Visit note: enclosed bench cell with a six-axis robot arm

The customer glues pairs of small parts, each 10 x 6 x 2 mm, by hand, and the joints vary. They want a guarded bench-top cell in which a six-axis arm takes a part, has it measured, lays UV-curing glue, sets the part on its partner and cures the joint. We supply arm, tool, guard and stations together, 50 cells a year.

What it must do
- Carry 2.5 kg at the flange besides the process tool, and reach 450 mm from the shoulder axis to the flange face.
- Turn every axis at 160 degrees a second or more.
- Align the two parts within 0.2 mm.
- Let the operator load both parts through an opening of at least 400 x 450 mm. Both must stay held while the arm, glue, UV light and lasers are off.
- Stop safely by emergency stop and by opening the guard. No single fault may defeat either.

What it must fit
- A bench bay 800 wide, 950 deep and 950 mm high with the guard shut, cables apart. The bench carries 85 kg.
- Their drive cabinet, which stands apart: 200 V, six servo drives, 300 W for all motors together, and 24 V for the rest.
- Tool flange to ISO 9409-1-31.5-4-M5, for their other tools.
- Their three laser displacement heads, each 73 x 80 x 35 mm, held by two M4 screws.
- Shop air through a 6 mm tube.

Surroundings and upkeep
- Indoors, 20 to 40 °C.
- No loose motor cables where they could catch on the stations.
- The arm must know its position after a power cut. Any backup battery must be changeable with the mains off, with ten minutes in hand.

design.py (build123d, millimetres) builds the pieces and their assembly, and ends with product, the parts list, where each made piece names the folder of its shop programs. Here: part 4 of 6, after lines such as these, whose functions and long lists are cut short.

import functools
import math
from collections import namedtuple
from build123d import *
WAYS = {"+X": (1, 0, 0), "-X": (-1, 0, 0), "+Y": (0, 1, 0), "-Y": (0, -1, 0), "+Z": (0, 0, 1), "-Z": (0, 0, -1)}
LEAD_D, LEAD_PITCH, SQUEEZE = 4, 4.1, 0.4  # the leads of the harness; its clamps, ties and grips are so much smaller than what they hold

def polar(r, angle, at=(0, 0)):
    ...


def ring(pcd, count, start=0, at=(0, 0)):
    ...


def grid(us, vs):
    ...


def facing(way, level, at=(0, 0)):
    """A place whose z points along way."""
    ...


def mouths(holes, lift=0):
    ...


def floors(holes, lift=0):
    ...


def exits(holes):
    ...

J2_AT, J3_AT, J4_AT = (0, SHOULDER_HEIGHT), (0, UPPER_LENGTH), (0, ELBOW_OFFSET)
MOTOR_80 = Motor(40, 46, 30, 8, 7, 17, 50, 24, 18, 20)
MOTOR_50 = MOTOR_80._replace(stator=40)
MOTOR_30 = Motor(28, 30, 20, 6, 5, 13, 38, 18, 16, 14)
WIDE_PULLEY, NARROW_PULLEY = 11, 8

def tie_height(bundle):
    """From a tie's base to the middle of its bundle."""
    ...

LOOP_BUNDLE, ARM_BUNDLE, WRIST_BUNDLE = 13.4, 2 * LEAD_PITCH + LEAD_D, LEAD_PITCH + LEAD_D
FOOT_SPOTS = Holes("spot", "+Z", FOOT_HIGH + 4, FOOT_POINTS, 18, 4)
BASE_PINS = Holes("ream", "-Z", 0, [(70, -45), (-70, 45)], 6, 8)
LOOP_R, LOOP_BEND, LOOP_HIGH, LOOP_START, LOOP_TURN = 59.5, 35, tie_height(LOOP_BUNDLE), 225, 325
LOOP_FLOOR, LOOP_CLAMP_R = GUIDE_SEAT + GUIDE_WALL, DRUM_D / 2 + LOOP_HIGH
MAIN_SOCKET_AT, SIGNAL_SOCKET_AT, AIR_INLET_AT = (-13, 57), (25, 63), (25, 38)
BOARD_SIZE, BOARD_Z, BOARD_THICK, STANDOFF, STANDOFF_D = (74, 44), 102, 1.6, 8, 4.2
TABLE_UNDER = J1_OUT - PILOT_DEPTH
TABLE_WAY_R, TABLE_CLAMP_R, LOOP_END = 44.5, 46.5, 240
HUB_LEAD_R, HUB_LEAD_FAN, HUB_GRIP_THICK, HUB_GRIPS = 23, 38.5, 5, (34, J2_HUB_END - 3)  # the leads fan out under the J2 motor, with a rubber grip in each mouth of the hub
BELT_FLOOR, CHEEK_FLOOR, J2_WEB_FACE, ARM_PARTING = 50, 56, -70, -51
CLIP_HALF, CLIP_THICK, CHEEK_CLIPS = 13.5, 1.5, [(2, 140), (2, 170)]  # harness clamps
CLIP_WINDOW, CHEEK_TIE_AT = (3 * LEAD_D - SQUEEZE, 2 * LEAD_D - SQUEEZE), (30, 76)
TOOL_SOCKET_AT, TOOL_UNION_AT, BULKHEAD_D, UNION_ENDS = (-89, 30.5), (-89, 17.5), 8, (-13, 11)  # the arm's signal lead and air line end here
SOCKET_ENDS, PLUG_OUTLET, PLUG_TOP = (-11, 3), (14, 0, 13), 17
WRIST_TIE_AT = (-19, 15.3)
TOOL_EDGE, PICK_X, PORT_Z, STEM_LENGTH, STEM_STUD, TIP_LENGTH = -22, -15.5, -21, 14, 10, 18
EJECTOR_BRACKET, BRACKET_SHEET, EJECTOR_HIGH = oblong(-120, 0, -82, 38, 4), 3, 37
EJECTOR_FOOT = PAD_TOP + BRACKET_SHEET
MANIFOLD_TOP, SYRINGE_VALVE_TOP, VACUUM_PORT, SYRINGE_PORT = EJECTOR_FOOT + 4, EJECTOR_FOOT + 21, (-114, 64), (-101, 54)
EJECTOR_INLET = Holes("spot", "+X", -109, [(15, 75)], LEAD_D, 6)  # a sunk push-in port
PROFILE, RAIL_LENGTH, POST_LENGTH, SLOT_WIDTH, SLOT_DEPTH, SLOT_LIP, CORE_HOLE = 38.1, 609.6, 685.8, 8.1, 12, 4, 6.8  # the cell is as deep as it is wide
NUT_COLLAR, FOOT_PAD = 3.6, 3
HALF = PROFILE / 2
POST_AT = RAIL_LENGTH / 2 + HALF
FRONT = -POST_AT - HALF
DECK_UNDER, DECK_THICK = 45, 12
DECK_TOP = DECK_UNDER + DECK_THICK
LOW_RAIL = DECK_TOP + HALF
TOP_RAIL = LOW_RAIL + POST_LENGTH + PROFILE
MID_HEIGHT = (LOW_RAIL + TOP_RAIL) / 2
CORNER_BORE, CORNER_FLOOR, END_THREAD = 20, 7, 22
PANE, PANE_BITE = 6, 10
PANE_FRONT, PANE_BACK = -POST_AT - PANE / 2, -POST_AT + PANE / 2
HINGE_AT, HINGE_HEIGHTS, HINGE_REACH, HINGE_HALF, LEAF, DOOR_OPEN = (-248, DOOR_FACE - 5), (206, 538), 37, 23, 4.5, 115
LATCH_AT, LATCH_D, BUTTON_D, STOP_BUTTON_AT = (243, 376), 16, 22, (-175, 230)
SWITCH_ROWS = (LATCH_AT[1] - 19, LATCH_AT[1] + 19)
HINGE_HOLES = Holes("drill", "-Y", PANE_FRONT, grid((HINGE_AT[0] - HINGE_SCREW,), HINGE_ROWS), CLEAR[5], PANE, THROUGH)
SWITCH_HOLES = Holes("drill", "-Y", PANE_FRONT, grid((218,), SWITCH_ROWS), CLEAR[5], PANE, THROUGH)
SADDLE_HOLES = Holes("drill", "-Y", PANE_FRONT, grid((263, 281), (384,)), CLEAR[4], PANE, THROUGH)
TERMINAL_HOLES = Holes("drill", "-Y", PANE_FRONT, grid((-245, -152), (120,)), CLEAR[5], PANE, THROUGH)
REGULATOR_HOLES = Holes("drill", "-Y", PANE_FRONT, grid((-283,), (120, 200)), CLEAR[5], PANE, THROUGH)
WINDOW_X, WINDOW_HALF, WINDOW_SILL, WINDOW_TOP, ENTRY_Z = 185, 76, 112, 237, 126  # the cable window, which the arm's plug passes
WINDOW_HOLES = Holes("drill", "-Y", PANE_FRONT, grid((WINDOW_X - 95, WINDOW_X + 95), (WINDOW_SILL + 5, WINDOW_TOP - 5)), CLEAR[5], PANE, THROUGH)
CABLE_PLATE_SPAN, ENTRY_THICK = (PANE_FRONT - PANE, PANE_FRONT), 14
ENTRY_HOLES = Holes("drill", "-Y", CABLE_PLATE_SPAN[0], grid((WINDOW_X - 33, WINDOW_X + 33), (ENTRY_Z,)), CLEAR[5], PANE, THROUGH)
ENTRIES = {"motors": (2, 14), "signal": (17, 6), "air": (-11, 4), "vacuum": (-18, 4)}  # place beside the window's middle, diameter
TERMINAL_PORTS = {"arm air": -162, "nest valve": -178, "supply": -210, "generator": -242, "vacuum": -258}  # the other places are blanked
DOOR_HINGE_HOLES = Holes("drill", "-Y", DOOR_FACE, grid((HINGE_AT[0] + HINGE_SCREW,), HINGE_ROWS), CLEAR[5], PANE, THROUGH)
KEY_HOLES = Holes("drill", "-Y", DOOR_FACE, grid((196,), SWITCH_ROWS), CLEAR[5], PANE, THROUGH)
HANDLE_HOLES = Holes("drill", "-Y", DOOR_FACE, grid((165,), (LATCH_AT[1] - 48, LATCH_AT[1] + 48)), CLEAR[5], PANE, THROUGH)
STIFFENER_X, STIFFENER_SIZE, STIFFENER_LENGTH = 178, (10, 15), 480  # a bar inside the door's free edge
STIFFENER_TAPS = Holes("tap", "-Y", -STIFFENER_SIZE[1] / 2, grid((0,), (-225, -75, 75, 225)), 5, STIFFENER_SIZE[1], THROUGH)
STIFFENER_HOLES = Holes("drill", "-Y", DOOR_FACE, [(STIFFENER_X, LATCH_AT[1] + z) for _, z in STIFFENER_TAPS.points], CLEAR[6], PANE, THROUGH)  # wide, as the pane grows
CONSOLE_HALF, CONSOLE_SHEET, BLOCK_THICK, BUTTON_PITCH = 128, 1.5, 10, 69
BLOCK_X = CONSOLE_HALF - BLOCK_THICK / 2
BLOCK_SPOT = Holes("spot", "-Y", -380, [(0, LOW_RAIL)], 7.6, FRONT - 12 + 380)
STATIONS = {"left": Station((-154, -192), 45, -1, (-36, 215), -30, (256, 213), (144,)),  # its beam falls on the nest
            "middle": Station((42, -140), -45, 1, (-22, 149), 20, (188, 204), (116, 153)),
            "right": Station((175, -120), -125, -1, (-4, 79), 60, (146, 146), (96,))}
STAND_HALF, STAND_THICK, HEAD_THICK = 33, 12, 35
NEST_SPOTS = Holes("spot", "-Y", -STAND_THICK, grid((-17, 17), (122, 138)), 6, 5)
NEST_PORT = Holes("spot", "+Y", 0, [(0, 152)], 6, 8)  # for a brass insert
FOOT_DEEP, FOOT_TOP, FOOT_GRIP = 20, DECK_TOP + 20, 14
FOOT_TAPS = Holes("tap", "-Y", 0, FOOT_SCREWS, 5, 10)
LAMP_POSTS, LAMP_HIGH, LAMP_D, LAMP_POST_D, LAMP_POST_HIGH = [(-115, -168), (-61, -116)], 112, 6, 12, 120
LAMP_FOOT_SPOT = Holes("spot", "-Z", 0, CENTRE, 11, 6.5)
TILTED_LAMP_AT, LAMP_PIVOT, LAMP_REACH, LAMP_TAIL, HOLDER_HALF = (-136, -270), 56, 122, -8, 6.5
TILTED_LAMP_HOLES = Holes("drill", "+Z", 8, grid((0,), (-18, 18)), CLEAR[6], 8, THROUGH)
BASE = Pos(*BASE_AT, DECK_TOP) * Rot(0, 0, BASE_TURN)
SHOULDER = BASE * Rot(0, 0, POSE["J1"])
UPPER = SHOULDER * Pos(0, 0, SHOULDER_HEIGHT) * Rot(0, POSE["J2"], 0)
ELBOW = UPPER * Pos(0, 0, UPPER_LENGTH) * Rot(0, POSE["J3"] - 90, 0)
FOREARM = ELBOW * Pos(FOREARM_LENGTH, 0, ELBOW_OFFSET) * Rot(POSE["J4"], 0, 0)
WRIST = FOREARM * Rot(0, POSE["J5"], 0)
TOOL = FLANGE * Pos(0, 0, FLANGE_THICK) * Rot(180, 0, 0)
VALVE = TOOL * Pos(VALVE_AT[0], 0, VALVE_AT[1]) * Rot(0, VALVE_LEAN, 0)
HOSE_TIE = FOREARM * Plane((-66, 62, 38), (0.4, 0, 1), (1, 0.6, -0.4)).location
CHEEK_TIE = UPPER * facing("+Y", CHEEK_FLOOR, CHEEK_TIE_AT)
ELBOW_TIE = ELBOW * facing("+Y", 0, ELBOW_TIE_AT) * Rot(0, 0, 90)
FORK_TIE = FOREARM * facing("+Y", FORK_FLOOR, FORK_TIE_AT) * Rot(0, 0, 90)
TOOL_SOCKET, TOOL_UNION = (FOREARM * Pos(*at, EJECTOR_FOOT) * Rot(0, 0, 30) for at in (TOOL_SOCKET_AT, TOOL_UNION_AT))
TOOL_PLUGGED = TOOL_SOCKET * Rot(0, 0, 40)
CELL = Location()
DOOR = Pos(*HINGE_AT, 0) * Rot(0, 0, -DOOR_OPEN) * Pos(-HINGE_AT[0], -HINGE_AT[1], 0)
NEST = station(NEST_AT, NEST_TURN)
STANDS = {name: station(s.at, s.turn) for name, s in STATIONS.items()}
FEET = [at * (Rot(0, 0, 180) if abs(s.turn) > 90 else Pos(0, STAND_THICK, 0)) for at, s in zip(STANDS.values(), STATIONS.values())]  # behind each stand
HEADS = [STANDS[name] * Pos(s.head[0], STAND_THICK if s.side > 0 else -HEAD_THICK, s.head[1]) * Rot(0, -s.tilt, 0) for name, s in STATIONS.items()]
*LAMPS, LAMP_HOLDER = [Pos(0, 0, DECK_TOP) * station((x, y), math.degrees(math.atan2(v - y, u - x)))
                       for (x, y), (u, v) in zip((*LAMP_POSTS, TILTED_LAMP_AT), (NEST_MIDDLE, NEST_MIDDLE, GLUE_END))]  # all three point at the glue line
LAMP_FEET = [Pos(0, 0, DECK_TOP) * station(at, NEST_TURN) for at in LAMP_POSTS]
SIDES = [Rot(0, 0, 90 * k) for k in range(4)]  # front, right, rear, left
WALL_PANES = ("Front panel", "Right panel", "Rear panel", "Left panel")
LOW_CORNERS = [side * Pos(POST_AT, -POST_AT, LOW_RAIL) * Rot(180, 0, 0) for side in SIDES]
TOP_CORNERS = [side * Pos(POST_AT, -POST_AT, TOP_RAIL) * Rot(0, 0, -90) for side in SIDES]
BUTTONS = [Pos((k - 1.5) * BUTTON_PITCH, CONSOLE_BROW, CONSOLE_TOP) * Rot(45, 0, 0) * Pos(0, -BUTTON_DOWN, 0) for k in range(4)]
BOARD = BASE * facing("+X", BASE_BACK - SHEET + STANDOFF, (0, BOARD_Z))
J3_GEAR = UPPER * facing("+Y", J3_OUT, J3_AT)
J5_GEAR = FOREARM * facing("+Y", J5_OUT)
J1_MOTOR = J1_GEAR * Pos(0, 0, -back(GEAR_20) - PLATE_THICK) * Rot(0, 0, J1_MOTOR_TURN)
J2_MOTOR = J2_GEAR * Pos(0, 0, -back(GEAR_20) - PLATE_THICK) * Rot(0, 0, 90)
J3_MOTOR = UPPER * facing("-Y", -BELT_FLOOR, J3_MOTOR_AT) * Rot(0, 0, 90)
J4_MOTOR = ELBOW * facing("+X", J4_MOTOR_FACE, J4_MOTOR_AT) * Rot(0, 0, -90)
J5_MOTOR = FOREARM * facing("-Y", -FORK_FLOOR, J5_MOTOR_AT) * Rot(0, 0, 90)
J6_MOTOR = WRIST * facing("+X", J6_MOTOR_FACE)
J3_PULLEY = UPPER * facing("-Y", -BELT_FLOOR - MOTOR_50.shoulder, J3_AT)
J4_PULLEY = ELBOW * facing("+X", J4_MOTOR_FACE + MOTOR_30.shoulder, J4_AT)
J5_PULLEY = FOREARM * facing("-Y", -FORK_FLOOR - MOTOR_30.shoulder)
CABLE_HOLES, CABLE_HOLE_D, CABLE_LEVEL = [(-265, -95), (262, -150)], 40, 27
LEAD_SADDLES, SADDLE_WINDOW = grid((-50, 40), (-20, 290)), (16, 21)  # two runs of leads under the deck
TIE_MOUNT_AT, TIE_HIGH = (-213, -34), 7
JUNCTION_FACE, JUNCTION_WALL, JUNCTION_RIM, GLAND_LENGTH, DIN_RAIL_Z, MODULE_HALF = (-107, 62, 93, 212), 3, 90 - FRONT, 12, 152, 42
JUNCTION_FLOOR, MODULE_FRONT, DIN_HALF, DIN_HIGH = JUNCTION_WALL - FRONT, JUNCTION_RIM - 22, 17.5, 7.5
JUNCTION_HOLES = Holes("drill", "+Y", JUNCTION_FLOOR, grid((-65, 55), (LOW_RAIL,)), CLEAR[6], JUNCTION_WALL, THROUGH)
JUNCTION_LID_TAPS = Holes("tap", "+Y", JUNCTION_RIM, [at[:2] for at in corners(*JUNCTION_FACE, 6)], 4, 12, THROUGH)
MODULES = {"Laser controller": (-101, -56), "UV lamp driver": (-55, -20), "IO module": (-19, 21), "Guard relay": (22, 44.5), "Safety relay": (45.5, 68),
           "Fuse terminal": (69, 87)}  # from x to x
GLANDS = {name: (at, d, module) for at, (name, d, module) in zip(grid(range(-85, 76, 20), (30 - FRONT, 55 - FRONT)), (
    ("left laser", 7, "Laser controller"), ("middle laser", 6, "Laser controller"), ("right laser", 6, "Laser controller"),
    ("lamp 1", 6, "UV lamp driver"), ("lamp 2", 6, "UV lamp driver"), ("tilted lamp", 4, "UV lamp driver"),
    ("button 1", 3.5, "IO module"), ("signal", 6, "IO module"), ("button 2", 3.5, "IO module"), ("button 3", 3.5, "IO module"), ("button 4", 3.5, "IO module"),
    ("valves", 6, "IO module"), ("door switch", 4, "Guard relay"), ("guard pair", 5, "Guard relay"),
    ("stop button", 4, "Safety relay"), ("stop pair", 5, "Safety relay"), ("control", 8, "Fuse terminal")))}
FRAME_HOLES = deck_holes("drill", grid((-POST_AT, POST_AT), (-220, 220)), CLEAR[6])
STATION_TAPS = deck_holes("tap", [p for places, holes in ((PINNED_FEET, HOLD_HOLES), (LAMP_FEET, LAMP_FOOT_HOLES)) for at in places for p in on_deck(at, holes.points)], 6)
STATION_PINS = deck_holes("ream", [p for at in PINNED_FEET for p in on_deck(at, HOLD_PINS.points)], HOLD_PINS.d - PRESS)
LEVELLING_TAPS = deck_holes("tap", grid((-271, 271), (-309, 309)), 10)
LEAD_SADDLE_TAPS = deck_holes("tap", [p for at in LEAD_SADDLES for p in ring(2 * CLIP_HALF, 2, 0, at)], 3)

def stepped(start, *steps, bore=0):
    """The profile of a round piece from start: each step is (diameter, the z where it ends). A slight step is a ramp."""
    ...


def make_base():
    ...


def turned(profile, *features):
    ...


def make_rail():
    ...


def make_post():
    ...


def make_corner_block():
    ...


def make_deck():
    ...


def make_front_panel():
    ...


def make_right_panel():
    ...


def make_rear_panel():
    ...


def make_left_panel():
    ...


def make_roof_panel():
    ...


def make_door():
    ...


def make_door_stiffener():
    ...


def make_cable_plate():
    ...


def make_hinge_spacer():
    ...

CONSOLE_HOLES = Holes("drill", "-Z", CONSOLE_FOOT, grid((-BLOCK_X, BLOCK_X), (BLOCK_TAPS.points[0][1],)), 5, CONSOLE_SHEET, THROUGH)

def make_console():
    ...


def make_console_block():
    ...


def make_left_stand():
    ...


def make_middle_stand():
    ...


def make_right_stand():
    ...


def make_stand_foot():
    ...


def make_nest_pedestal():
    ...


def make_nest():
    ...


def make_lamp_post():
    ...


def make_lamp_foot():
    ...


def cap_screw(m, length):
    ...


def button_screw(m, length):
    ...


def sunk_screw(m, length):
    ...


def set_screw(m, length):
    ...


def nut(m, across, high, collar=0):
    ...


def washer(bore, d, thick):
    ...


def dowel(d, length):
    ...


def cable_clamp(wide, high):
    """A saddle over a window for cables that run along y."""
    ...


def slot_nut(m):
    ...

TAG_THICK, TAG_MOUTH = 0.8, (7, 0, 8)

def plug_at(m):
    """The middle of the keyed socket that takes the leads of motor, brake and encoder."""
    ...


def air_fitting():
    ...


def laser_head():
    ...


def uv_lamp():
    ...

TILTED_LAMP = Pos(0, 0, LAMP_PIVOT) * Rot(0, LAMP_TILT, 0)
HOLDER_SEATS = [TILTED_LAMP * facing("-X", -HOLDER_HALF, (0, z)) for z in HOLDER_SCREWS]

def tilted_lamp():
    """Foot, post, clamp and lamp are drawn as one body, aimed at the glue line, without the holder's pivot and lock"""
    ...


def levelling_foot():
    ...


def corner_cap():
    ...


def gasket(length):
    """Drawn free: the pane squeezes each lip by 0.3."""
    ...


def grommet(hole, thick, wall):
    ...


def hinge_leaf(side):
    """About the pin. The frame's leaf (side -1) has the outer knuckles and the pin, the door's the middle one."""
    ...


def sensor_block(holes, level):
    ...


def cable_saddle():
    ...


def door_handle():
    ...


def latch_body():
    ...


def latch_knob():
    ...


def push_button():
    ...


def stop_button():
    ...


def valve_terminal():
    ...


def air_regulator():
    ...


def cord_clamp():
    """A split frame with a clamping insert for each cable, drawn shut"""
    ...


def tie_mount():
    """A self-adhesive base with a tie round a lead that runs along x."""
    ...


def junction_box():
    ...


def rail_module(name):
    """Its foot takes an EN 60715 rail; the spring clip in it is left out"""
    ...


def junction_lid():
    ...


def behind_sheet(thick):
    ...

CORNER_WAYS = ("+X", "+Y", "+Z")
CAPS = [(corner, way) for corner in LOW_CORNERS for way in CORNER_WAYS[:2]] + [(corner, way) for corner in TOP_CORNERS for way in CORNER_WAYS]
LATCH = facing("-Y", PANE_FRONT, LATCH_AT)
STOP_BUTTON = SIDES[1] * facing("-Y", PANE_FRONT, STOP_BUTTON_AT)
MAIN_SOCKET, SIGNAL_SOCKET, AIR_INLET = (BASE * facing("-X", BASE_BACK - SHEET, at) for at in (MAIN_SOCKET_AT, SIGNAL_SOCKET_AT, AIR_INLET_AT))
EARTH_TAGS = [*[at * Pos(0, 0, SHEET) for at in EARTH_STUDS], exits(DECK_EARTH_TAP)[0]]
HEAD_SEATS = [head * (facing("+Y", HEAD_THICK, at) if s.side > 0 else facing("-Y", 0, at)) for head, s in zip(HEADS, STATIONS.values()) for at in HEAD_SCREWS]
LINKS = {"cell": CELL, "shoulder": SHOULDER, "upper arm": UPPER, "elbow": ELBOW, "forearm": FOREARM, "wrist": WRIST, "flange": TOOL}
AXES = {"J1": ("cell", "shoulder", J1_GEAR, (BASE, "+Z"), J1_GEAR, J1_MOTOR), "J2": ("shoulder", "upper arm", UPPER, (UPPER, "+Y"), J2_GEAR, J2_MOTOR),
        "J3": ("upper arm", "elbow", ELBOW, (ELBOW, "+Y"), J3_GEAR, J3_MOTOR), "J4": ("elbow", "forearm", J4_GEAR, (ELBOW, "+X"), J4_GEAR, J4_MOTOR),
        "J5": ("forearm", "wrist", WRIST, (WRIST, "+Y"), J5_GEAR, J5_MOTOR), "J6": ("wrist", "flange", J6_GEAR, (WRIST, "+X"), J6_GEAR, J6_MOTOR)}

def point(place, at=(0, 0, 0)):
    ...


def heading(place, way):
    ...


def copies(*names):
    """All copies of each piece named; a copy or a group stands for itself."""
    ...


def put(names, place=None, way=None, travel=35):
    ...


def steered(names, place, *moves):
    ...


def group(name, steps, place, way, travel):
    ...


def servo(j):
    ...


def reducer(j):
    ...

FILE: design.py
def rings(name):
    return f"{name} inner ring, {name} outer ring"


def hub_steps(j, at):
    return [put(f"{j} {part}", at, "+Z") for part in ("motor screw", "wave generator", "hub washer", "hub screw")]


def direct_motor(j, plate, at):
    return [put(plate), put(f"{j} shaft seal", at, "+Z"), put(f"{j} O-ring", at, "+Z"), put(servo(j), at, "-Z"), put(f"{j} sealing washer", at, "+Z"), *hub_steps(j, at)]


def pulley_steps(name, at):
    return [put(name, at, "+Z"), put(f"{name} set screw", at, "+X", 12)]


def belt_motor(j, mount, at):
    return [put(mount), put(servo(j), at, "-Z"), put(f"{j} motor screw", at, "+Z"), *pulley_steps(f"{j} motor pulley", at)]


def belt_step(j):
    return {**put(f"{j} belt"), "in_place": "wound"}  # an endless belt, slipped over its pulleys while the motor is loose


def input_shaft(j, at):
    return [put(f"{j} input shaft"), put(f"{j} wave generator", at, "-Z", 45), put(rings(f"{j} front input bearing"), at, "+Z"), put(rings(f"{j} rear input bearing"), at, "-Z")]


def covers(place, name, left, right):
    return [step for side, cover, way in (("Left", left, "+Y"), ("Right", right, "-Y")) for step in (put(cover, place, way), put(f"{side} {name} cover screw", place, way))]


def arm_steps():
    return [
        put("Base"), put("J1 drive pin", BASE, "+Z", 60), *group("loop guide", [put("Loop guide"), put("Loop clamp", BASE, (1, 1, 0))], BASE, "+Z", 100),
        put("Loop clamp screw, Loop guide screw", BASE, "+Z", 110),
        *group("waist", [*direct_motor("J1", "Motor plate-1", J1_MOTOR), put(reducer("J1"), BASE, "+Z"), put("J1 plate screw", BASE, "+Z", 50),
                         *group("turntable", [put("Turntable"), put("Turntable clamp", BASE, "-Z"), put("Turntable clamp screw", BASE, "-Z")], BASE, "+Z", 35),
                         put("J1 output screw", BASE, "+Z"), put("Shoulder", BASE, "+Z"), put("Turntable screw, J1 stop bolt", BASE, "-Z", 70)], BASE, "+Z", 170),
        put("J1 case screw", BASE, "-Z", 135), *group("J2 motor", direct_motor("J2", "Motor plate-2", J2_MOTOR), J2_MOTOR, "+Z", 170),
        put(reducer("J2"), SHOULDER, "-Y"), put("J2 case screw, Blanking screw, Skirt screw-1", SHOULDER, "-Y", 60),
        put("J2 stop pin, Skirt screw-2", SHOULDER, "+Y"), *[put(grip, SHOULDER, "+Y", 50) for grip in copies("Hub grip")], put(rings("J2 support bearing"), SHOULDER, "+Y", 50),
        *group("upper arm", [
            put("Upper arm"), *group("J3 input", input_shaft("J3", J3_GEAR), UPPER, "+Y", 40), put("J3 shaft seal", UPPER, "-Y"),
            put(reducer("J3"), UPPER, "+Y"), put("J3 case screw", UPPER, "-Y"), *pulley_steps("J3 input pulley", J3_PULLEY),
            *group("J3 motor", belt_motor("J3", "J3 motor mount", J3_MOTOR), UPPER, "-Y", 110), belt_step("J3"), put("J3 mount screw", UPPER, "-Y")], UPPER, "-Y", 120),
        put("J2 output screw", UPPER, "-Y"),
        *group("elbow", [
            put("Elbow housing"), put("J3 stop pin", ELBOW, "+Y"), put("Harness tie-2", ELBOW, "+Y", 55), put("Harness tie screw-2", ELBOW, "+Y", 60), put(rings("J3 support bearing"), ELBOW, "+Y"),
            *group("J4 reducer", [put(f"{reducer('J4')}, J4 wave generator, {rings('J4 input bearing')}, {rings('J4 front input bearing')}, J4 shaft seal, J4 front shaft seal"),
                                  put("J4 input pulley", ELBOW, "-X"), put("J4 input pulley set screw", J4_PULLEY, "+X")], ELBOW, "+X", 60),
            put("J4 case screw", ELBOW, "+X"), put("J4 stop screw", ELBOW, "-Z"), belt_step("J4"),
            # The belt hangs on the input pulley, whose flanges guide it. The motor comes in behind it, and its plain pulley slides forward into the loop
            {"group": "J4 motor", "steps": belt_motor("J4", "J4 motor bracket", J4_MOTOR)}, steered("@J4 motor", ELBOW, (-NARROW_PULLEY, 0, 0), (0, 50, 0)),
            put("J4 bracket screw", ELBOW, "+Y")], ELBOW, "+Y", 40),
        put("J3 output screw", ELBOW, "+Y", 80), put("Hub liner-1", ELBOW, "+Y"), put("Upper arm cheek", UPPER, "+Y", 50),
        put("Cheek screw, Harness clamp, Harness tie-1", UPPER, "+Y"), put("Harness clamp screw, Harness tie screw-1", UPPER, "+Y"),
        *group("forearm", [put("Forearm"), put("J4 stop pin", FOREARM, "-X")], FOREARM, "+X", 35), put("J4 output screw", FOREARM, "+X", 170),
        put("Cable guard", FOREARM, "+X", 220), put("Guard grip", FOREARM, "+X", 170), put("Forearm plug", FOREARM, "+X", 115),
        *group("wrist", [put("Wrist"), put(rings("J5 support bearing"), WRIST, "+Y")], WRIST, "+X", 90),
        *group("J5 reducer", [put("J5 input plate"), *group("J5 input", input_shaft("J5", J5_GEAR), FOREARM, "+Y", 30), put(reducer("J5"), FOREARM, "+Y"),
                              put("J5 case screw, J5 shaft seal", FOREARM, "-Y"), *pulley_steps("J5 input pulley", J5_PULLEY)], FOREARM, "-Y", 35),
        put("J5 input plate screw", FOREARM, "-Y"), put("J5 output screw", FOREARM, "+Y", 80), put("Support hub", FOREARM, "+Y"),
        put("Support hub screw, Hub liner-2, Fork tie", FOREARM, "+Y"), put("Harness tie screw-3", FOREARM, "+Y"),
        *group("J5 motor", belt_motor("J5", "J5 motor mount", J5_MOTOR), FOREARM, "-Y", 90), belt_step("J5"), put("J5 mount screw", FOREARM, "-Y"),
        *group("J6 motor", [put(servo("J6")), put("J6 shaft seal", WRIST, "+X")], WRIST, "-X", 110), put("J6 sealing washer", WRIST, "+X"),
        *hub_steps("J6", J6_MOTOR), put(reducer("J6"), WRIST, "+X"), put("J6 case screw", WRIST, "+X"),
        *group("tool flange", [put("Tool flange"), put("Flange dowel", WRIST, "+X")], WRIST, "+X", 35), put("Flange screw", WRIST, "+X"),
        {**put("Wrist tie"), "in_place": "tied"}, steered("Wrist cover", WRIST, (-8, 0, 0), (-80, 0, 40)), put("Wrist cover screw-1, Wrist cover screw-3", WRIST, "-X", 60),
        steered("Wrist cover screw-2", WRIST, (-35, 0, 0), (73, 0, -53)),
        *covers(FOREARM, "forearm", "Forearm cover-1", "Forearm cover-2"), *covers(ELBOW, "elbow", "Left elbow cover", "Right elbow cover"),
        *covers(UPPER, "arm", "Left arm cover", "Right arm cover"),
        *group("connector panel", [put("Connector panel"), put("Earth stud-2", BASE, "+X"), put("Earth stud-1, Standoff, Motor connector, Signal connector, Air inlet", BASE, "-X"),
                                   *[put(part, BASE, "+X") for part in ("Motor connector nut", "Signal connector nut", "Air inlet nut", "Battery board", "Board screw")],
                                   *[put(f"Earth {part}-{k}", BASE, way, 70) for k, way in ((1, "+X"), (2, "-X")) for part in ("tag", "washer", "nut")]], BASE, "-X", 40),
        put("Connector panel screw", BASE, "-X"), put("Bottom cover", BASE, "-Z"), put("Bottom cover screw", BASE, "-Z")]


def tool_steps():
    return [
        *group("tool", [put("Tool plate"), put("Tool plate pin", TOOL, "+Z"), put("Tool adapter", TOOL, "+Z"), put("Flange pin, Tool plate screw", TOOL, "+Z"),
                        put("Tool plug", TOOL, "-X"), put("Pick stem, Pick plunger, Pick spring", TOOL, "-Z"), put("Pick tip", TOOL, "-Z"),
                        put("Tip guide", TOOL, "-X"), put("Tip guide screw", TOOL, "-X")], TOOL, "-Z", 20),
        put("Adapter screw", TOOL, "-Z"), put("Tool fitting", TOOL, "-Y"),
        *group("dispenser", [put("Dispense valve, Dispense drive, Syringe, Syringe cap"), put("Valve clamp", VALVE, "-Z", 50), put("Pinch screw", VALVE, "-Y"),
                             put("Dispense nozzle", VALVE, "-Z")], TOOL, "+X", 40),
        put("Clamp screw, Clamp pin", VALVE, "+Y"),
        *group("ejector bracket", [put("Ejector bracket"), put("Tool socket, Air union", FOREARM, "+Z"), put("Tool socket nut, Air union nut", FOREARM, "-Z")], FOREARM, "+Z", 45),
        *[put(part, FOREARM, "+Z", 45) for part in ("Ejector bracket screw", "Vacuum ejector", "Syringe valve", "Ejector screw", "Tool lead plug")]]


def bolting_steps():
    """The front foot lies under the arm, and is reached from the side."""
    return [steered(copy, CELL, (0, 0, 35), (230, -20, 0), (0, 0, 750)) if copy[-1] == "3" else put(copy, CELL, "+Z") for copy in copies("Base washer", "Base bolt")]


def corner_screws(k, ways):
    return [put(f"Corner screw-{3 * k + CORNER_WAYS.index(way) + 1}", (LOW_CORNERS + TOP_CORNERS)[k], way, 60) for way in ways]


def frame_steps():
    """The lower rails with their slot nuts, the corner blocks and the posts."""
    return [put("Rail-1"), *[put(f"Rail-{k}", CELL, "+Z", 45) for k in (2, 3, 4)], *[put(f"Console slot nut-{k + 1}", CELL, way, 200) for k, way in enumerate(("-X", "+X"))],
            *[put(f"Frame slot nut-{k + 1}", CELL, way, 100) for k, way in enumerate(("-Y", "+Y") * 2)],
            *[put(f"Junction slot nut-{k + 1}", CELL, way, 280) for k, way in enumerate(("-X", "+X"))],
            *[step for k in range(4) for step in (put(f"Corner block-{k + 1}", CELL, "+Z", 45), put(f"Post-{k + 1}", CELL, "+Z"), *corner_screws(k, CORNER_WAYS))]]


def guard_steps():
    """The panes slide down between the posts; the roof closes over them."""
    walls = [step for k, pane in enumerate(WALL_PANES) for step in group(pane.lower(), [
        put(pane), put(f"Rail gasket-{k + 1}", CELL, "-Z"), put(f"Rail gasket-{k + 5}", CELL, "+Z"),
        put(f"Post gasket-{k + 1}", SIDES[k], "-X"), put(f"Post gasket-{k + 5}", SIDES[k], "+X"), *pane_fittings().get(pane, [])], CELL, "+Z", 720)]
    roof = [put("Roof panel"), *[put(f"{part}-{k + first}", side, "-Y") for k, side in enumerate(SIDES) for part, first in (("Rail gasket", 9), ("Rail", 5))],
            *[step for k in range(4, 8) for step in (put(f"Corner block-{k + 1}", CELL, "+Z", 45), *corner_screws(k, CORNER_WAYS[:2]))]]
    return [*walls, *group("roof", roof, CELL, "+Z", 40), *[step for k in range(4, 8) for step in corner_screws(k, CORNER_WAYS[2:])],
            *[put(f"Corner cap-{k + 1}", *cap) for k, cap in enumerate(CAPS)]]


def station_steps():
    """The laser heads go on last, as they hang over the feet's screws."""
    stands = [step for k, name in enumerate(STATIONS) for step in group(f"{name} station", [
        put(f"{name.title()} stand"), put(f"Stand foot-{k + 1}", FEET[k], "+Y"), put(f"Stand screw-{2 * k + 1}, Stand screw-{2 * k + 2}", FEET[k], "-Y")], CELL, "+Z", 250)]
    heads = [step for k, (name, s) in enumerate(STATIONS.items()) for step in (
        put(f"Laser head-{k + 1}", CELL, "+Z", 100), put(f"Laser head screw-{2 * k + 1}, Laser head screw-{2 * k + 2}", STANDS[name], (0, s.side, 0), 55))]
    lamps = [step for k, at in enumerate(LAMPS, 1) for step in group(f"lamp {k}", [
        put(f"Lamp post-{k}"), put(f"Lamp foot-{k}", at, "-Z"), put(f"Lamp post screw-{k}", at, "-Z"), put(f"UV lamp-{k}", at, "-X"), put(f"Lamp set screw-{k}", at, "+Z")], CELL, "+Z", 130)]
    nest = [put("Nest pedestal"), put("Nest", NEST, "-Y"), put("Nest screw", NEST, "-Y"), put("Nest insert", NEST, "+Y"), put("Nest fitting", NEST, "+Y")]
    return [put("Grommet, Station pin, Tie mount", CELL, "+Z", 20), *group("nest", nest, CELL, "+Z", 20), *lamps, *stands, put("Station screw", CELL, "+Z", 220),
            *group("tilted lamp", [put("Tilted UV lamp"), put("Lamp clamp screw", LAMP_HOLDER * TILTED_LAMP, "-X")], CELL, "+Z", 130),
            put("Tilted lamp screw", CELL, "+Z", 220), *heads, put("Lead saddle", CELL, "-Z"), put("Lead saddle screw", CELL, "-Z")]


def junction_steps():
    """The modules clip on to the rail."""
    return [put(part, CELL, "+Y", 100) for part in ("Junction box", "Junction box screw", *MODULES, "Junction box lid", "Junction lid screw")]


def pane_fittings():
    door = [put("Door"), put("Hinge door leaf, Hinge frame leaf, Door handle", DOOR, "-Y"), put("Door screw", DOOR, "-Y", 26),
            put("Door washer, Handle screw, Door magnet, Door stiffener", DOOR, "+Y"), put("Door nut", DOOR, "+Y"), put("Magnet screw, Stiffener screw", DOOR, "-Y")]
    return {"Rear panel": [put("Valve terminal, Air regulator, Cable plate", CELL, "+Y"), put("Cord clamp", CELL, "+Y"),
                           put("Rear panel screw, Cable plate screw, Cord clamp screw", CELL, "-Y"), put("Cable plate nut", CELL, "+Y")],
            "Right panel": [put("Emergency stop button", CELL, "+X", 50), put("Stop button nut", CELL, "-X", 45)],
            "Front panel": [put("Door switch, Cable saddle", CELL, "+Y"), put("Switch screw, Saddle screw", CELL, "-Y"), put("Latch body, Latch knob", CELL, "-Y"),
                            put("Latch nut", CELL, "+Y"), put("Hinge spacer", CELL, "-Y"), *group("door", door, CELL, "-Y", 40),
                            steered("Hinge screw", CELL, (0, -26, 0), (-250, 0, 0)), put("Hinge washer", CELL, "+Y"), put("Hinge nut", CELL, "+Y")]}


def console_steps():
    return [put("Console block", CELL, "-Y"), put("Console block screw", CELL, "-Y", 50),
            *group("console", [put("Console"), put("Push button", BUTTONS[0], "+Z"), put("Push button nut", BUTTONS[0], "-Z", 28)], CELL, "-Y", 70), put("Console screw", CELL, "-Z")]


# ---------------------------------------------------------------- cables
ROUND_LAY = {"bus": (0, 0), **dict(zip(("J4", "J6", "J2", "air", "J3", "J5", "signal"), ring(2.31, 7)))}  # places in the bundle, in pitches
FLAT_LAY = {"J3": (-1.9, 0), **dict(zip(("J5", "air", "bus", "J6", "signal", "J4"), grid((-1, 0, 1), (-0.5, 0.5))))}
THIN_LAY = {"J4": (1.56, 0), **dict(zip(("J6", "air", "J5", "bus", "signal"), ring(1.7, 5, 36)))}
TIED_LAY = {"bus": (0, 0), **dict(zip(("J4", "J6", "air", "J3", "J5", "signal"), ring(2, 6)))}
HUB_ORDER = ["J2", "J4", "signal", "J6", "bus", "J5", "air", "J3"]  # side by side under the J2 motor


def via(link, at, way, place=None):
    place = place or LINKS[link]
    return [link, point(place, tuple(at)), heading(place, way)]


def bundled(lay, link, at, way, across, place=None):
    """Where one lead of the bundle passes, given its place in it and the bundle's middle, direction and broad side."""
    along = Vector(way).normalized()
    thin = along.cross(Vector(across)).normalized()
    return via(link, Vector(at) + (thin.cross(along) * lay[0] + thin * lay[1]) * LEAD_PITCH, way, place)


def tied(name, link, tie, way):
    """Where one lead of the arm's bundle passes through a screw-on tie."""
    return bundled(TIED_LAY[name], link, (0, 0, tie_height(ARM_BUNDLE)), (0, way, 0), (-way, 0, 0), tie)


def round_j1(lay, angle, r, z, onward, rise=0, link="cell", place=BASE):
    return bundled(lay, link, (*polar(r, angle), z), (*polar(onward, angle + 90), rise), (*polar(1, angle), 0), place)


def in_hub(name):
    return polar(HUB_LEAD_R, HUB_LEAD_FAN * (1 - 2 * HUB_ORDER.index(name) / (len(HUB_ORDER) - 1)) - 90, J2_AT)

def to_shoulder(name):
    """From the connector, over a slack arch that lets the panel come out, through the rolling loop round J1, up the neck and out through the J2 hub."""
    start, lay, low = {"air": (-133, *AIR_INLET_AT), "signal": (-133, *SIGNAL_SOCKET_AT)}.get(name), ROUND_LAY[name], LOOP_FLOOR + LOOP_HIGH
    x, z = in_hub(name)
    bend = [round_j1(lay, LOOP_TURN + math.degrees(LOOP_BEND * rise / LOOP_R), LOOP_R, low + LOOP_BEND * (1 - onward), onward, rise) for onward, rise in ring(2, 8)[:5]]
    return [via("cell", start, "+X", BASE) if start else bundled(lay, "cell", (-125, *MAIN_SOCKET_AT), (1, 0, 0), (0, 0, 1), BASE),
            bundled(lay, "cell", (-103, -10, 92), (0, -0.2, 1), (-1, 0, 0), BASE), bundled(lay, "cell", (-95, 10, 120), (0.4, 1, 0), (-1, 0, 0), BASE),
            bundled(lay, "cell", (-82, 28, 96), (0.2, 0, -1), (-1, 0, 0), BASE), bundled(lay, "cell", (-68, 0, low + 2), (0.4, -1, -0.2), (-1, 0, 0), BASE),
            round_j1(lay, LOOP_START, LOOP_CLAMP_R, low, 1), round_j1(lay, 275, LOOP_R, low, 1), *bend,
            round_j1(lay, 285, LOOP_R, low + 2 * LOOP_BEND, -1), round_j1(lay, 242, 53, 138, -1),
            round_j1(lay, LOOP_END, TABLE_CLAMP_R, TABLE_UNDER - LOOP_HIGH, -1, 0, "shoulder", SHOULDER), round_j1(lay, 208, 45, 138, -1, 0, "shoulder", SHOULDER),
            bundled(lay, "shoulder", (-TABLE_WAY_R, 0, 157), (0.1, 0.1, 1), (-1, 0, 0)), bundled(lay, "shoulder", (-28, 2, 188), (0.6, 0, 1), (-1, 0, 0)),
            bundled(lay, "shoulder", (-6, 9, 226), (0.3, 0.1, 1), (0, -1, 0)), *[via("shoulder", (x, y, z), "+Y") for y in (HUB_GRIPS[0], HUB_GRIPS[1] + HUB_GRIP_THICK)]]


def to_cheek(name):
    """A slack turn round the J2 motor, which draws in as the arm swings forward and is still slack at the stop."""
    lay, (x, z) = FLAT_LAY[name], in_hub(name)
    return [*to_shoulder(name), via("shoulder", (x - 5, 68, z - 4), (-1.1, 1, -0.2)), bundled(lay, "shoulder", (-36, 70, 295), (-0.1, -0.6, 1), (1, 0.5, -0.5)),
            bundled(lay, "upper arm", (-13, 73, 38), (1, 0.1, 0), (0, -0.6, -1)), bundled(lay, "upper arm", (28, 74, 36), (1, -0.3, 0.9), (0, 0, -1)),
            tied(name, "upper arm", CHEEK_TIE, -1)]


def to_elbow(name):
    flat, lay = FLAT_LAY[name], THIN_LAY[name]
    return [*to_cheek(name), *[bundled(flat, "upper arm", (x, CHEEK_FLOOR + CLIP_WINDOW[1] / 2, z), (0, 0, 1), (1, 0, 0)) for x, z in CHEEK_CLIPS], bundled(flat, "upper arm", (0, 62, 192), (0, 0, 1), (1, 0, 0)),
            bundled(lay, "elbow", (0, 40, 0), (0, -1, 0), (1, 0, 0)), bundled(lay, "elbow", (-4, 16, 24), (-0.2, -0.2, 1), (1, 0, 0)), tied(name, "elbow", ELBOW_TIE, 1)]


def to_forearm(name):
    lay = THIN_LAY[name]
    return [*to_elbow(name), bundled(lay, "elbow", (-72, -10, 69), (0, -1, 0.2), (0, 0, 1)),
            bundled(lay, "elbow", (-42, -26, 75), (1, 0.4, 0), (0, 0, 1)), bundled(lay, "elbow", (22, *J4_AT), (1, 0, 0), (0, 0, 1)),
            bundled(lay, "forearm", (-113, 0, 0), (1, 0, 0), (0, 0, 1))]


def plugged(link, at, motor, way, side):
    """A lead's end in one half of its motor's socket, which it enters along way."""
    half = Vector(WAYS["+Z" if way[1] == "Y" else "+Y"]) * 2.5 * side
    return via(link, plug_at(motor) + half - Vector(WAYS[way]) * (2.3 if way == "-X" else 5), way, at)


def lead(finish, *through, d=LEAD_D):
    return {"d": d, "finish": finish, "through": list(through)}


def motor_ends(side):
    """The last stretch to each motor: its power lead lies on one side, its branch of the encoder bus on the other."""
    by = side * LEAD_PITCH / 2
    return {"J1": [via("cell", (-104, 8 + by, 38 + by), (0.2, 1, -0.3), BASE), via("cell", (-84, 30, 33 + by), "+X", BASE), via("cell", (-66, 4, 32 + by), "-Y", BASE),
                   via("cell", (-46, -18 - by, 25 + by), (1, 0, -0.3), BASE), plugged("cell", J1_MOTOR, MOTOR_80, "-X", side)],
            "J2": [via("shoulder", (32, 70 - by, 273), (0.5, 0.2, 1)), via("shoulder", (27, 71 - by, 294), (-1, 0, 1)), plugged("shoulder", J2_MOTOR, MOTOR_80, "+Y", side)],
            "J3": [via("upper arm", (3 - by, 66, 106), (-0.4, 0, 1)), via("upper arm", (-by, 45, 124), "-Y"), plugged("upper arm", J3_MOTOR, MOTOR_50, "+Z", side)],
            "J4": [via("elbow", (-54, 21 - by, 69 + by), (0, 1, 0.4)), plugged("elbow", J4_MOTOR, MOTOR_30, "+Z", side)],
            "J5": [via("forearm", (-94 - by, 6.5, 5), (1, 0.9, 0)), plugged("forearm", J5_MOTOR, MOTOR_30, "-Z", side)],
            "J6": [via("forearm", (-88, 20, 17 + by), (0.4, 1, 0.2)), via("forearm", (-70, 44.5, 14 + by), (1, 0.2, -0.1)),
                   via("forearm", (-by, 0, tie_height(WRIST_BUNDLE)), "-Y", FORK_TIE), via("forearm", (-20, 48.5, 5 + by), "+X"),
                   via("wrist", (0, 32, 3 + by), "-Y"), via("wrist", (WRIST_TIE_AT[0] + 2, WRIST_TIE_AT[1], by), "-X"), plugged("wrist", J6_MOTOR, MOTOR_30, "-Z", side)]}


def motor_leads(finish):
    def to_j1(name):
        return [via("cell", (-125, MAIN_SOCKET_AT[0] + (-2.1 if name == "bus" else 2.1), MAIN_SOCKET_AT[1] - 10), "+X", BASE)]

    routes = {"J1": to_j1, "J2": to_shoulder, "J3": to_cheek, "J4": to_elbow, "J5": to_forearm, "J6": to_forearm}
    power, data = motor_ends(1), motor_ends(-1)
    return [*[lead(finish, *route(j), *power[j]) for j, route in routes.items()],
            *[lead("#55575c plastic", *route("bus")[0 if j == "J6" else -1:], *data[j]) for j, route in routes.items()]]


def arm_cables():
    black, blue, earth = "black rubber", "#7fb6e0 plastic", "green and yellow plastic"
    return [
        *motor_leads(black),
        *[lead("#c0281e plastic", via("cell", (-125, MAIN_SOCKET_AT[0] + side * 11, MAIN_SOCKET_AT[1] + 5), "+X", BASE), via("cell", (-113, side * 30 - 4, 80), "+Z", BASE),
               via("cell", (side * 30, 6.5, BOARD_THICK + 6), "-Z", BOARD), d=2.5) for side in (-1, 1)],
        lead(earth, via("cell", (-125, MAIN_SOCKET_AT[0] - 10, MAIN_SOCKET_AT[1] - 4), "+X", BASE), via("cell", (-114, -24, 41), "-Z", BASE), via("cell", TAG_MOUTH, "-Z", EARTH_TAGS[0]), d=3),
        lead(earth, via("cell", TAG_MOUTH, "+Z", EARTH_TAGS[1]), via("cell", TAG_MOUTH, "-Z", EARTH_TAGS[2]), d=3),
        lead("#3a3d42 plastic", *to_forearm("air"), via("forearm", (-96, 6, 11), (0.7, 0.7, 1)), via("forearm", (0, 0, UNION_ENDS[0]), "+Z", TOOL_UNION)),
        lead("#3a3d42 plastic", via("forearm", (0, 0, UNION_ENDS[1]), "+Z", TOOL_UNION), via("forearm", (0, 0, 0), "-Z", FOREARM * mouths(EJECTOR_INLET)[0])),
        lead("#55575c plastic", *to_forearm("signal"), via("forearm", (-100, 17, 7), (0.3, 1, 0.6)), via("forearm", (0, 0, SOCKET_ENDS[0]), "+Z", TOOL_SOCKET)),
        lead("#55575c plastic", via("forearm", PLUG_OUTLET, "+X", TOOL_PLUGGED), via("forearm", (-LEAD_PITCH / 2, 0, 0), "+Z", HOSE_TIE),
             via("flange", (153, -244, 468), (0.3, -0.1, -1), CELL), via("flange", (21, 0, 100), "-Z", VALVE)),
        lead("#55575c plastic", via("forearm", (1.4, 0, PLUG_TOP), "+Z", TOOL_PLUGGED), via("forearm", (-106, 17, 87), (-1, -1, 1)), via("forearm", (-122, -8, 108), (-0.2, -1, -0.1)),
             via("forearm", (-118, -6, 94), (0.3, 1, -0.6)), via("forearm", (-114, 5, EJECTOR_FOOT + EJECTOR_HIGH), "-Z"), d=2.5),
        lead("#55575c plastic", via("forearm", (-1.4, 0, PLUG_TOP), "+Z", TOOL_PLUGGED), via("forearm", (-92, 21, 82), (-0.3, -1, 0)),
             via("forearm", (-97, 11, SYRINGE_VALVE_TOP), "-Z"), d=2.5),
        lead("#62c832 plastic", via("forearm", (VACUUM_PORT[0], 26.5, VACUUM_PORT[1]), "+Y"), via("forearm", (-92, 38, 67), (1, -0.15, 0)), via("forearm", (92.5, -238, 489), (-0.05, -0.4, -1), CELL),
             via("flange", (84, -248, 431), (-0.2, 0, -1), CELL), via("flange", (-1, -20.5, PORT_Z), "+Y")),
        lead(blue, via("forearm", (SYRINGE_PORT[0], 26.5, SYRINGE_PORT[1]), "+Y"), via("forearm", (LEAD_PITCH / 2, 0, 0), "+Z", HOSE_TIE),
             via("flange", (166, -160, 468), (0.4, 0.1, -1), CELL), via("flange", (172, -138, 440), (0.2, 1, 0), CELL), via("flange", (181, -118, 466), "+Z", CELL),
             via("flange", (165, -140, 490), (-0.5, -1, 0), CELL), via("flange", (0, 0, 130), "-Z", VALVE))]


def cell_cables():
    black, blue, floor, under = "black rubber", "#7fb6e0 plastic", DECK_TOP + 5, CABLE_LEVEL
    runs = (("left laser", "middle laser", "lamp 1", "lamp 2", "tilted lamp"), ("right laser", "door switch", "button 1", "stop button", "button 2", "button 3", "button 4"))

    def at(spot, way, place=None):
        return via("cell", spot, way, place)

    def boxed(name, *through, finish=black):
        """A lead that goes on up through its gland to its module."""
        (x, y), d, module = GLANDS[name]
        left, right = MODULES[module]
        return lead(finish, *through, at((x, y, JUNCTION_FACE[1] - GLAND_LENGTH), "+Z"), at((x, y, JUNCTION_FACE[1] + JUNCTION_WALL), "+Z"),
                    at((min(max(x, left + 4), right - 4), y - 8 * (x < left), DIN_RAIL_Z - MODULE_HALF), "+Z"), d=d)

    def under_deck(name, *through):
        """A lead that goes on through the two saddles of its run."""
        side = name in runs[1]
        row, column = divmod(runs[side].index(name), 2)
        z, (x, y) = DECK_UNDER - 3.6 - row * (4.8 if side else 6.6), GLANDS[name][0]
        return boxed(name, *through, *[at((u + 7.4 * column - 3.7, v, z), "+Y") for u, v in LEAD_SADDLES[2 * side:2 * side + 2]], at((x, y - 30, 24 - 0.3 * (y + FRONT - 30)), "+Y"))

    def down(side, angle):
        """Through a grommet, and away toward the middle of the deck."""
        (x, y), inward = polar(9, angle, CABLE_HOLES[side]), 1 - 2 * side
        return at((x, y, DECK_TOP + 3), "-Z"), at((x, y, DECK_UNDER + 2), "-Z"), at((x + 30 * inward, y + 5, 20 + 4 * inward * math.cos(math.radians(angle))), (inward, 0.1, 0))

    def entry(name):
        """Out through the cord clamp."""
        return [((WINDOW_X + ENTRIES[name][0], y, ENTRY_Z), SIDES[2]) for y in (PANE_BACK, CABLE_PLATE_SPAN[0] - ENTRY_THICK)]

    def outward(name):
        return [at(spot, "-Y", place) for spot, place in entry(name)]

    def port(name, way):
        return at((TERMINAL_PORTS[name], PANE_FRONT - 20, 194), way, SIDES[2])

    def tube_in(start, name, top, z):
        """From the valve terminal, between the pane and the junction box, and in through the cord clamp."""
        x = -WINDOW_X - ENTRIES[name][0]
        return [port(start, "+Z"), at((-TERMINAL_PORTS[start] - 28, 338, top), "-X"), at((JUNCTION_FACE[2] + 5, 338, z + 20), (-1, 0, -0.3)), at((JUNCTION_FACE[0], 338, z), "-X"),
                at((x + 22, 374, ENTRY_Z + (z - 140) / 2), "-X"), *[at(spot, "+Y", place) for spot, place in entry(name)[::-1]]]

    def jumper(start, end, z):
        a, b = (sum(MODULES[name]) / 2 for name in (start, end))
        return lead("#1a35c0 plastic", at((a, MODULE_FRONT, z), "+Y"), *[at((x, MODULE_FRONT + 10, z), "-X") for x in (a - 10, b + 10)], at((b, MODULE_FRONT, z), "-Y"), d=2.5)

    outlets = [at((7, HEAD_THICK / 2, 80), "+Z", head) for head in HEADS]
    return [
        under_deck("left laser", outlets[0], at((-156, -204, 304), (-1, 0, -0.2)), at((-196, -228, 205), (-0.3, 0, -1)), at((-232, -170, 92), (-0.6, 1, -0.6)), *down(0, 300)),
        under_deck("middle laser", outlets[1], at((14, -80, 240), (-1, 0.2, -0.1)), at((-6, -82, 200), "-Z"), at((4, -80, 95), (-0.1, 0.2, -1)), at((-50, -40, floor), "-X"),
                   at((*TIE_MOUNT_AT, DECK_TOP + TIE_HIGH), "-X"), at((-258, -62, 88), (-0.3, -1, 0)), *down(0, 60)),
        under_deck("right laser", outlets[2], at((236, -50, 135), (1, -0.7, -0.2)), at((255, -115, 100), (0.3, -1, -0.7)), *down(1, 90)),
        under_deck("lamp 1", at((-32, 0, LAMP_HIGH), "-X", LAMPS[0]), at((-200, -246, 156), (-1, -0.5, -0.4)), *down(0, 240)),
        under_deck("lamp 2", at((-32, 0, LAMP_HIGH), "-X", LAMPS[1]), at((-4, -92, 148), (0.2, -0.8, -1)), at((-66, -90, 82), (-1, 0.2, -0.3)), at((-150, -92, floor + 3), "-X"),
                   at((-225, -100, 88), (-1, 0.2, 0)), *down(0, 0)),
        under_deck("tilted lamp", at((0, 0, LAMP_TAIL), "-Z", LAMP_HOLDER * TILTED_LAMP), at((-160, -296, 90), (-1, 0, -1)), at((-210, -278, floor), (-1, 0.8, 0)),
                   at((-272, -140, 88), "+Y"), *down(0, 160)),
        under_deck("door switch", at((218, PANE_BACK + 7, SWITCH_ROWS[1] + 8), "+Z"), at((245, PANE_BACK + 6, 430), "+X"), at((272, PANE_BACK + 5, 392), "-Z"),
                   at((272, PANE_BACK + 5, 370), "-Z"), at((280, -300, 160), (0, 0.3, -1)), at((265, -195, 95), (0, 1, -0.2)), *down(1, 270)),
        under_deck("stop button", at((0, 0, -40), "-Z", STOP_BUTTON), at((262, -165, 200), "-Z"), *down(1, 0)),
        *[under_deck(f"button {k + 1}", at((0, 0, -28), "-Z", button), at(((k - 1.5) * BUTTON_PITCH, -322, under + 2), (0, 1, -0.1))) for k, button in enumerate(BUTTONS)],
        lead(black, at((0, 0, 56), "+Z", MAIN_SOCKET), *outward("motors"), at((-190, 415, 68), (0, 0.3, -1)), at((-195, 485, 7), "+Y"), d=14),
        boxed("control", at((90, 485, 4), "-Y"), at((80, 420, 6), (-0.2, -1, 0.1))),
        *[boxed(name, at((x, 485, 2.5), "-Y"), at((GLANDS[name][0][0] + 8, 435, 5), (-0.4, -1, 0.1))) for name, x in (("guard pair", 72), ("stop pair", 80))],
        boxed("signal", at((0, 0, 13), "+Z", SIGNAL_SOCKET), at((-205, 275, 192), (-1, -0.3, 0)), at((-238, 250, 158), (0, -0.2, -1)), at((-212, 280, ENTRY_Z + 3), (0.5, 1, -0.1)),
              *outward("signal"), at((-170, 398, 70), (0.6, 0.2, -1)), at((-50, 412, 10), "+X"), finish="#e0c010 plastic"),
        boxed("valves", at((138, -PANE_FRONT + 32, 125), "-X"), at((108, 392, 70), (-0.1, 0.6, -1)), at((58, 424, 26), "-X")),
        *[jumper(start, end, DIN_RAIL_Z + 10 * k - 24) for k, (start, end) in enumerate((
            ("Fuse terminal", "Safety relay"), ("Fuse terminal", "IO module"), ("Safety relay", "Guard relay"), ("Safety relay", "IO module"),
            ("Guard relay", "IO module"), ("Guard relay", "UV lamp driver"), ("Guard relay", "Laser controller")))],
        *[jumper("IO module", end, DIN_RAIL_Z + z) for end, z in (("UV lamp driver", -24), ("Laser controller", -36))],
        lead(blue, at((300, 485, 3), "-Y"), at((288, 425, 70), (0, -0.3, 1)), at((283, -PANE_FRONT + 50, 130), "-Y"), d=6),
        lead(blue, at((283, -PANE_FRONT + 18, 270), "+Z"), at((250, -PANE_FRONT + 20, 297), "-X"), port("supply", "-Z"), d=6),
        lead(blue, port("nest valve", "+Z"), at((210, -PANE_FRONT + 30, 240), "+X"), port("generator", "-Z")),
        lead(blue, *tube_in("arm air", "air", 220, 150), at((-150, 298, 108), (1, -0.4, -0.6)), at((0, 0, 12), "-Z", AIR_INLET)),
        lead(blue, *tube_in("vacuum", "vacuum", 228, 160), at((-172, 288, 140), (-0.6, -1, 0.3)), at((-205, 240, 110), (-0.2, -1, -1)), at((-190, 150, floor), "-Y"),
             at((-125, -20, floor + 8), (0.3, -1, 0)), at((-112, -100, 120), "+Z"), at((0, 0, 14.5), "-Z", NEST * mouths(NEST_PORT)[0]))]


# ---------------------------------------------------------------- a trial cycle from the teach pendant, after which the door is shut
VISITS = [((11.4, 2.4, 3.1, 2, -6.4, -8.2), (11.4, 12, 7.9, 2, -20.9, -8.2)),  # the part on the pick tip is gauged in the middle laser's spot
          ((-23.6, -6.5, 10, -13.1, 0.7, 16.2), (-23.6, 3.3, 16.9, -17.9, -15.2, 23)),  # the needle lays glue on the nest
          ((-27.1, -4.9, 12.8, 2, -8.9, 18.3), (-27.1, 12.87, 18.25, 2, -32.12, 18.3))]  # the pick tip sets the part down, square to the nest, under the UV lamps


def reach(angles, seconds):
    return {"move": dict(zip(AXES, angles)), "seconds": seconds}


if __name__ == "__main__":
    assembly = Compound(children=[
        # deck and frame
        CELL * make_deck(),  # Deck-1
        *[Pos(*at, 0) * levelling_foot() for at in LEVELLING_TAPS.points],  # Levelling foot
        *[Pos(*at, 0) * washer(0, 50, FOOT_PAD) for at in LEVELLING_TAPS.points],  # Foot pad
        *[at * nut(10, 16, 8.4) for at in mouths(LEVELLING_TAPS)],  # Foot nut
        *[side * Pos(0, -POST_AT, z) * Rot(0, 90, 0) * make_rail() for z in (LOW_RAIL, TOP_RAIL) for side in SIDES],  # Rail
        *[side * Pos(POST_AT, -POST_AT, MID_HEIGHT) * make_post() for side in SIDES],  # Post
        *[at * make_corner_block() for at in LOW_CORNERS + TOP_CORNERS],  # Corner block
        *[corner * at * button_screw(8, 25) for corner in LOW_CORNERS + TOP_CORNERS for at in [facing(way, CORNER_FLOOR - HALF) for way in CORNER_WAYS]],  # Corner screw
        *[corner * facing(way, HALF) * corner_cap() for corner, way in CAPS],  # Corner cap
        *[Pos(*at, DECK_TOP + SLOT_LIP) * Rot(180, 0, 0) * slot_nut(6) for at in FRAME_HOLES.points],  # Frame slot nut
        *[at * washer(6.4, 12, 1.6) for at in mouths(FRAME_HOLES)],  # Frame washer
        *[at * cap_screw(6, 20) for at in mouths(FRAME_HOLES, 1.6)],  # Frame screw
        SIDES[0] * make_front_panel(),  # Front panel-1
        SIDES[1] * make_right_panel(),  # Right panel-1
        SIDES[2] * make_rear_panel(),  # Rear panel-1
        SIDES[3] * make_left_panel(),  # Left panel-1
        Pos(0, 0, TOP_RAIL) * Rot(90, 0, 0) * make_roof_panel(),  # Roof panel-1
        *[side * Pos(0, -POST_AT, z) * Rot(tip, 0, 0) * Rot(0, -90, 0) * gasket(RAIL_LENGTH) for z, tip in ((LOW_RAIL, 0), (TOP_RAIL, 180), (TOP_RAIL, -90)) for side in SIDES],  # Rail gasket
        *[side * Pos(end * POST_AT, -POST_AT, MID_HEIGHT) * Rot(0, 0, 90 + 90 * end) * gasket(POST_LENGTH) for end in (-1, 1) for side in SIDES],  # Post gasket
        # door
        *[Pos(HINGE_AT[0], 0, z) * make_hinge_spacer() for z in HINGE_HEIGHTS],  # Hinge spacer
        *[Pos(*HINGE_AT, z) * hinge_leaf(-1) for z in HINGE_HEIGHTS],  # Hinge frame leaf
        *[DOOR * Pos(*HINGE_AT, z) * hinge_leaf(1) for z in HINGE_HEIGHTS],  # Hinge door leaf
        *[at * sunk_screw(5, 25) for at in mouths(HINGE_HOLES, PANE + LEAF)],  # Hinge screw
        *[at * washer(5.3, 15, 1.2) for at in exits(HINGE_HOLES)],  # Hinge washer
        *[at * Pos(0, 0, 1.2) * nut(5, 8, 4.7, 1.5) for at in exits(HINGE_HOLES)],  # Hinge nut
        DOOR * make_door(),  # Door-1
        *[DOOR * at * sunk_screw(5, 20) for at in mouths(DOOR_HINGE_HOLES, LEAF)],  # Door screw
        *[DOOR * at * washer(5.3, 15, 1.2) for at in exits(DOOR_HINGE_HOLES)],  # Door washer
        *[DOOR * at * Pos(0, 0, 1.2) * nut(5, 8, 4.7, 1.5) for at in exits(DOOR_HINGE_HOLES)],  # Door nut
        DOOR * Pos(STIFFENER_X, PANE_FRONT - STIFFENER_TAPS.level, LATCH_AT[1]) * make_door_stiffener(),  # Door stiffener-1
        *[DOOR * at * button_screw(5, 16) for at in mouths(STIFFENER_HOLES)],  # Stiffener screw
        DOOR * door_handle(),  # Door handle-1
        *[DOOR * at * button_screw(5, 12) for at in exits(HANDLE_HOLES)],  # Handle screw
        DOOR * sensor_block(KEY_HOLES, PANE_FRONT),  # Door magnet-1
        *[DOOR * at * button_screw(5, 12) for at in mouths(KEY_HOLES)],  # Magnet screw
        CELL * sensor_block(SWITCH_HOLES, PANE_BACK),  # Door switch-1
        *[at * button_screw(5, 12) for at in mouths(SWITCH_HOLES)],  # Switch screw
        CELL * cable_saddle(),  # Cable saddle-1
        *[at * button_screw(4, 12) for at in mouths(SADDLE_HOLES)],  # Saddle screw
        LATCH * latch_body(),  # Latch body-1
        LATCH * latch_knob(),  # Latch knob-1
        LATCH * behind_sheet(PANE) * nut(LATCH_D, 20, 3),  # Latch nut-1
        STOP_BUTTON * stop_button(),  # Emergency stop button-1
        STOP_BUTTON * behind_sheet(PANE) * nut(BUTTON_D, 25, 3),  # Stop button nut-1
        # console
        *[facing("-Y", FRONT + SLOT_LIP, (x, LOW_RAIL)) * Rot(0, 0, 90) * slot_nut(4) for x in (-BLOCK_X, BLOCK_X)],  # Console slot nut
        *[Pos(x, 0, 0) * make_console_block() for x in (-BLOCK_X, BLOCK_X)],  # Console block
        *[Pos(x, 0, 0) * at * cap_screw(4, 20) for x in (-BLOCK_X, BLOCK_X) for at in floors(BLOCK_SPOT)],  # Console block screw
        CELL * make_console(),  # Console-1
        *[at * button_screw(4, 8) for at in mouths(CONSOLE_HOLES)],  # Console screw
        *[at * push_button() for at in BUTTONS],  # Push button
        *[at * behind_sheet(CONSOLE_SHEET) * Rot(0, 0, 30) * nut(BUTTON_D, 25, 3) for at in BUTTONS],  # Push button nut
        # stations and services
        STANDS["left"] * make_left_stand(),  # Left stand-1
        STANDS["middle"] * make_middle_stand(),  # Middle stand-1
        STANDS["right"] * make_right_stand(),  # Right stand-1
        *[at * make_stand_foot() for at in FEET],  # Stand foot
        *[foot * at * button_screw(5, 20) for foot in FEET for at in mouths(FOOT_TAPS, STAND_THICK)],  # Stand screw
        *[at * laser_head() for at in HEADS],  # Laser head
        *[at * cap_screw(4, 45) for at in HEAD_SEATS],  # Laser head screw
        NEST * make_nest_pedestal(),  # Nest pedestal-1
        NEST * make_nest(),  # Nest-1
        *[NEST * at * cap_screw(3, 16) for at in floors(NEST_SPOTS)],  # Nest screw
        NEST * mouths(NEST_PORT)[0] * turned(stepped(-5, (NEST_PORT.d, 0), bore=5)),  # Nest insert-1
        NEST * mouths(NEST_PORT)[0] * air_fitting(),  # Nest fitting-1
        *[at * make_lamp_post() for at in LAMPS],  # Lamp post
        *[at * facing("+X", 0, (0, LAMP_HIGH)) * uv_lamp() for at in LAMPS],  # UV lamp
        *[at * Pos(0, 0, LAMP_HIGH + LAMP_D / 2 + 6) * set_screw(3, 6) for at in LAMPS],  # Lamp set screw
        LAMP_HOLDER * tilted_lamp(),  # Tilted UV lamp-1
        *[LAMP_HOLDER * at * button_screw(3, 4) for at in HOLDER_SEATS],  # Lamp clamp screw
        *[LAMP_HOLDER * at * cap_screw(6, 20) for at in mouths(TILTED_LAMP_HOLES)],  # Tilted lamp screw
        *[at * make_lamp_foot() for at in LAMP_FEET],  # Lamp foot
        *[at * floors(LAMP_FOOT_SPOT)[0] * cap_screw(6, 20) for at in LAMP_FEET],  # Lamp post screw
        *[at * Pos(0, 0, FOOT_GRIP) * cap_screw(6, 25) for at in exits(STATION_TAPS)],  # Station screw
        *[at * Pos(0, 0, -7) * dowel(4, 12) for at in exits(STATION_PINS)],  # Station pin
        Pos(*TIE_MOUNT_AT, DECK_TOP) * tie_mount(),  # Tie mount-1
        *[Pos(*at, DECK_UNDER) * grommet(CABLE_HOLE_D, DECK_THICK, 2.5) for at in CABLE_HOLES],  # Grommet
        CELL * junction_box(),  # Junction box-1
        *[facing("+Y", -FRONT - SLOT_LIP, at) * Rot(0, 0, 90) * slot_nut(6) for at in JUNCTION_HOLES.points],  # Junction slot nut
        *[at * cap_screw(6, 12) for at in mouths(JUNCTION_HOLES)],  # Junction box screw
        CELL * rail_module("Laser controller"),  # Laser controller-1
        CELL * rail_module("UV lamp driver"),  # UV lamp driver-1
        CELL * rail_module("IO module"),  # IO module-1
        CELL * rail_module("Guard relay"),  # Guard relay-1
        CELL * rail_module("Safety relay"),  # Safety relay-1
        CELL * rail_module("Fuse terminal"),  # Fuse terminal-1
        CELL * junction_lid(),  # Junction box lid-1

        *[at * button_screw(4, 12) for at in mouths(JUNCTION_LID_TAPS, JUNCTION_WALL)],  # Junction lid screw
        *[facing("-Z", DECK_UNDER, at) * cable_clamp(*SADDLE_WINDOW) for at in LEAD_SADDLES],  # Lead saddle
        *[at * button_screw(3, 8) for at in mouths(LEAD_SADDLE_TAPS, CLIP_THICK)],  # Lead saddle screw
        SIDES[2] * make_cable_plate(),  # Cable plate-1
        *[SIDES[2] * at * button_screw(5, 20) for at in exits(WINDOW_HOLES)],  # Cable plate screw
        *[SIDES[2] * at * nut(5, 8, 4.7, 1.5) for at in mouths(WINDOW_HOLES, PANE)],  # Cable plate nut
        SIDES[2] * cord_clamp(),  # Cord clamp-1
        *[SIDES[2] * at * button_screw(5, 12) for at in exits(ENTRY_HOLES)],  # Cord clamp screw
        SIDES[2] * valve_terminal(),  # Valve terminal-1
        SIDES[2] * air_regulator(),  # Air regulator-1
        *[SIDES[2] * at * button_screw(5, 12) for at in exits(TERMINAL_HOLES) + exits(REGULATOR_HOLES)],  # Rear panel screw
        # base and J1
        BASE * make_base(),  # Base-1
        *[BASE * at * dowel(6, 16) for at in mouths(BASE_PINS, -6)],  # Base pin
        *[BASE * at * washer(8.4, 16, 1.6) for at in floors(FOOT_SPOTS)],  # Base washer
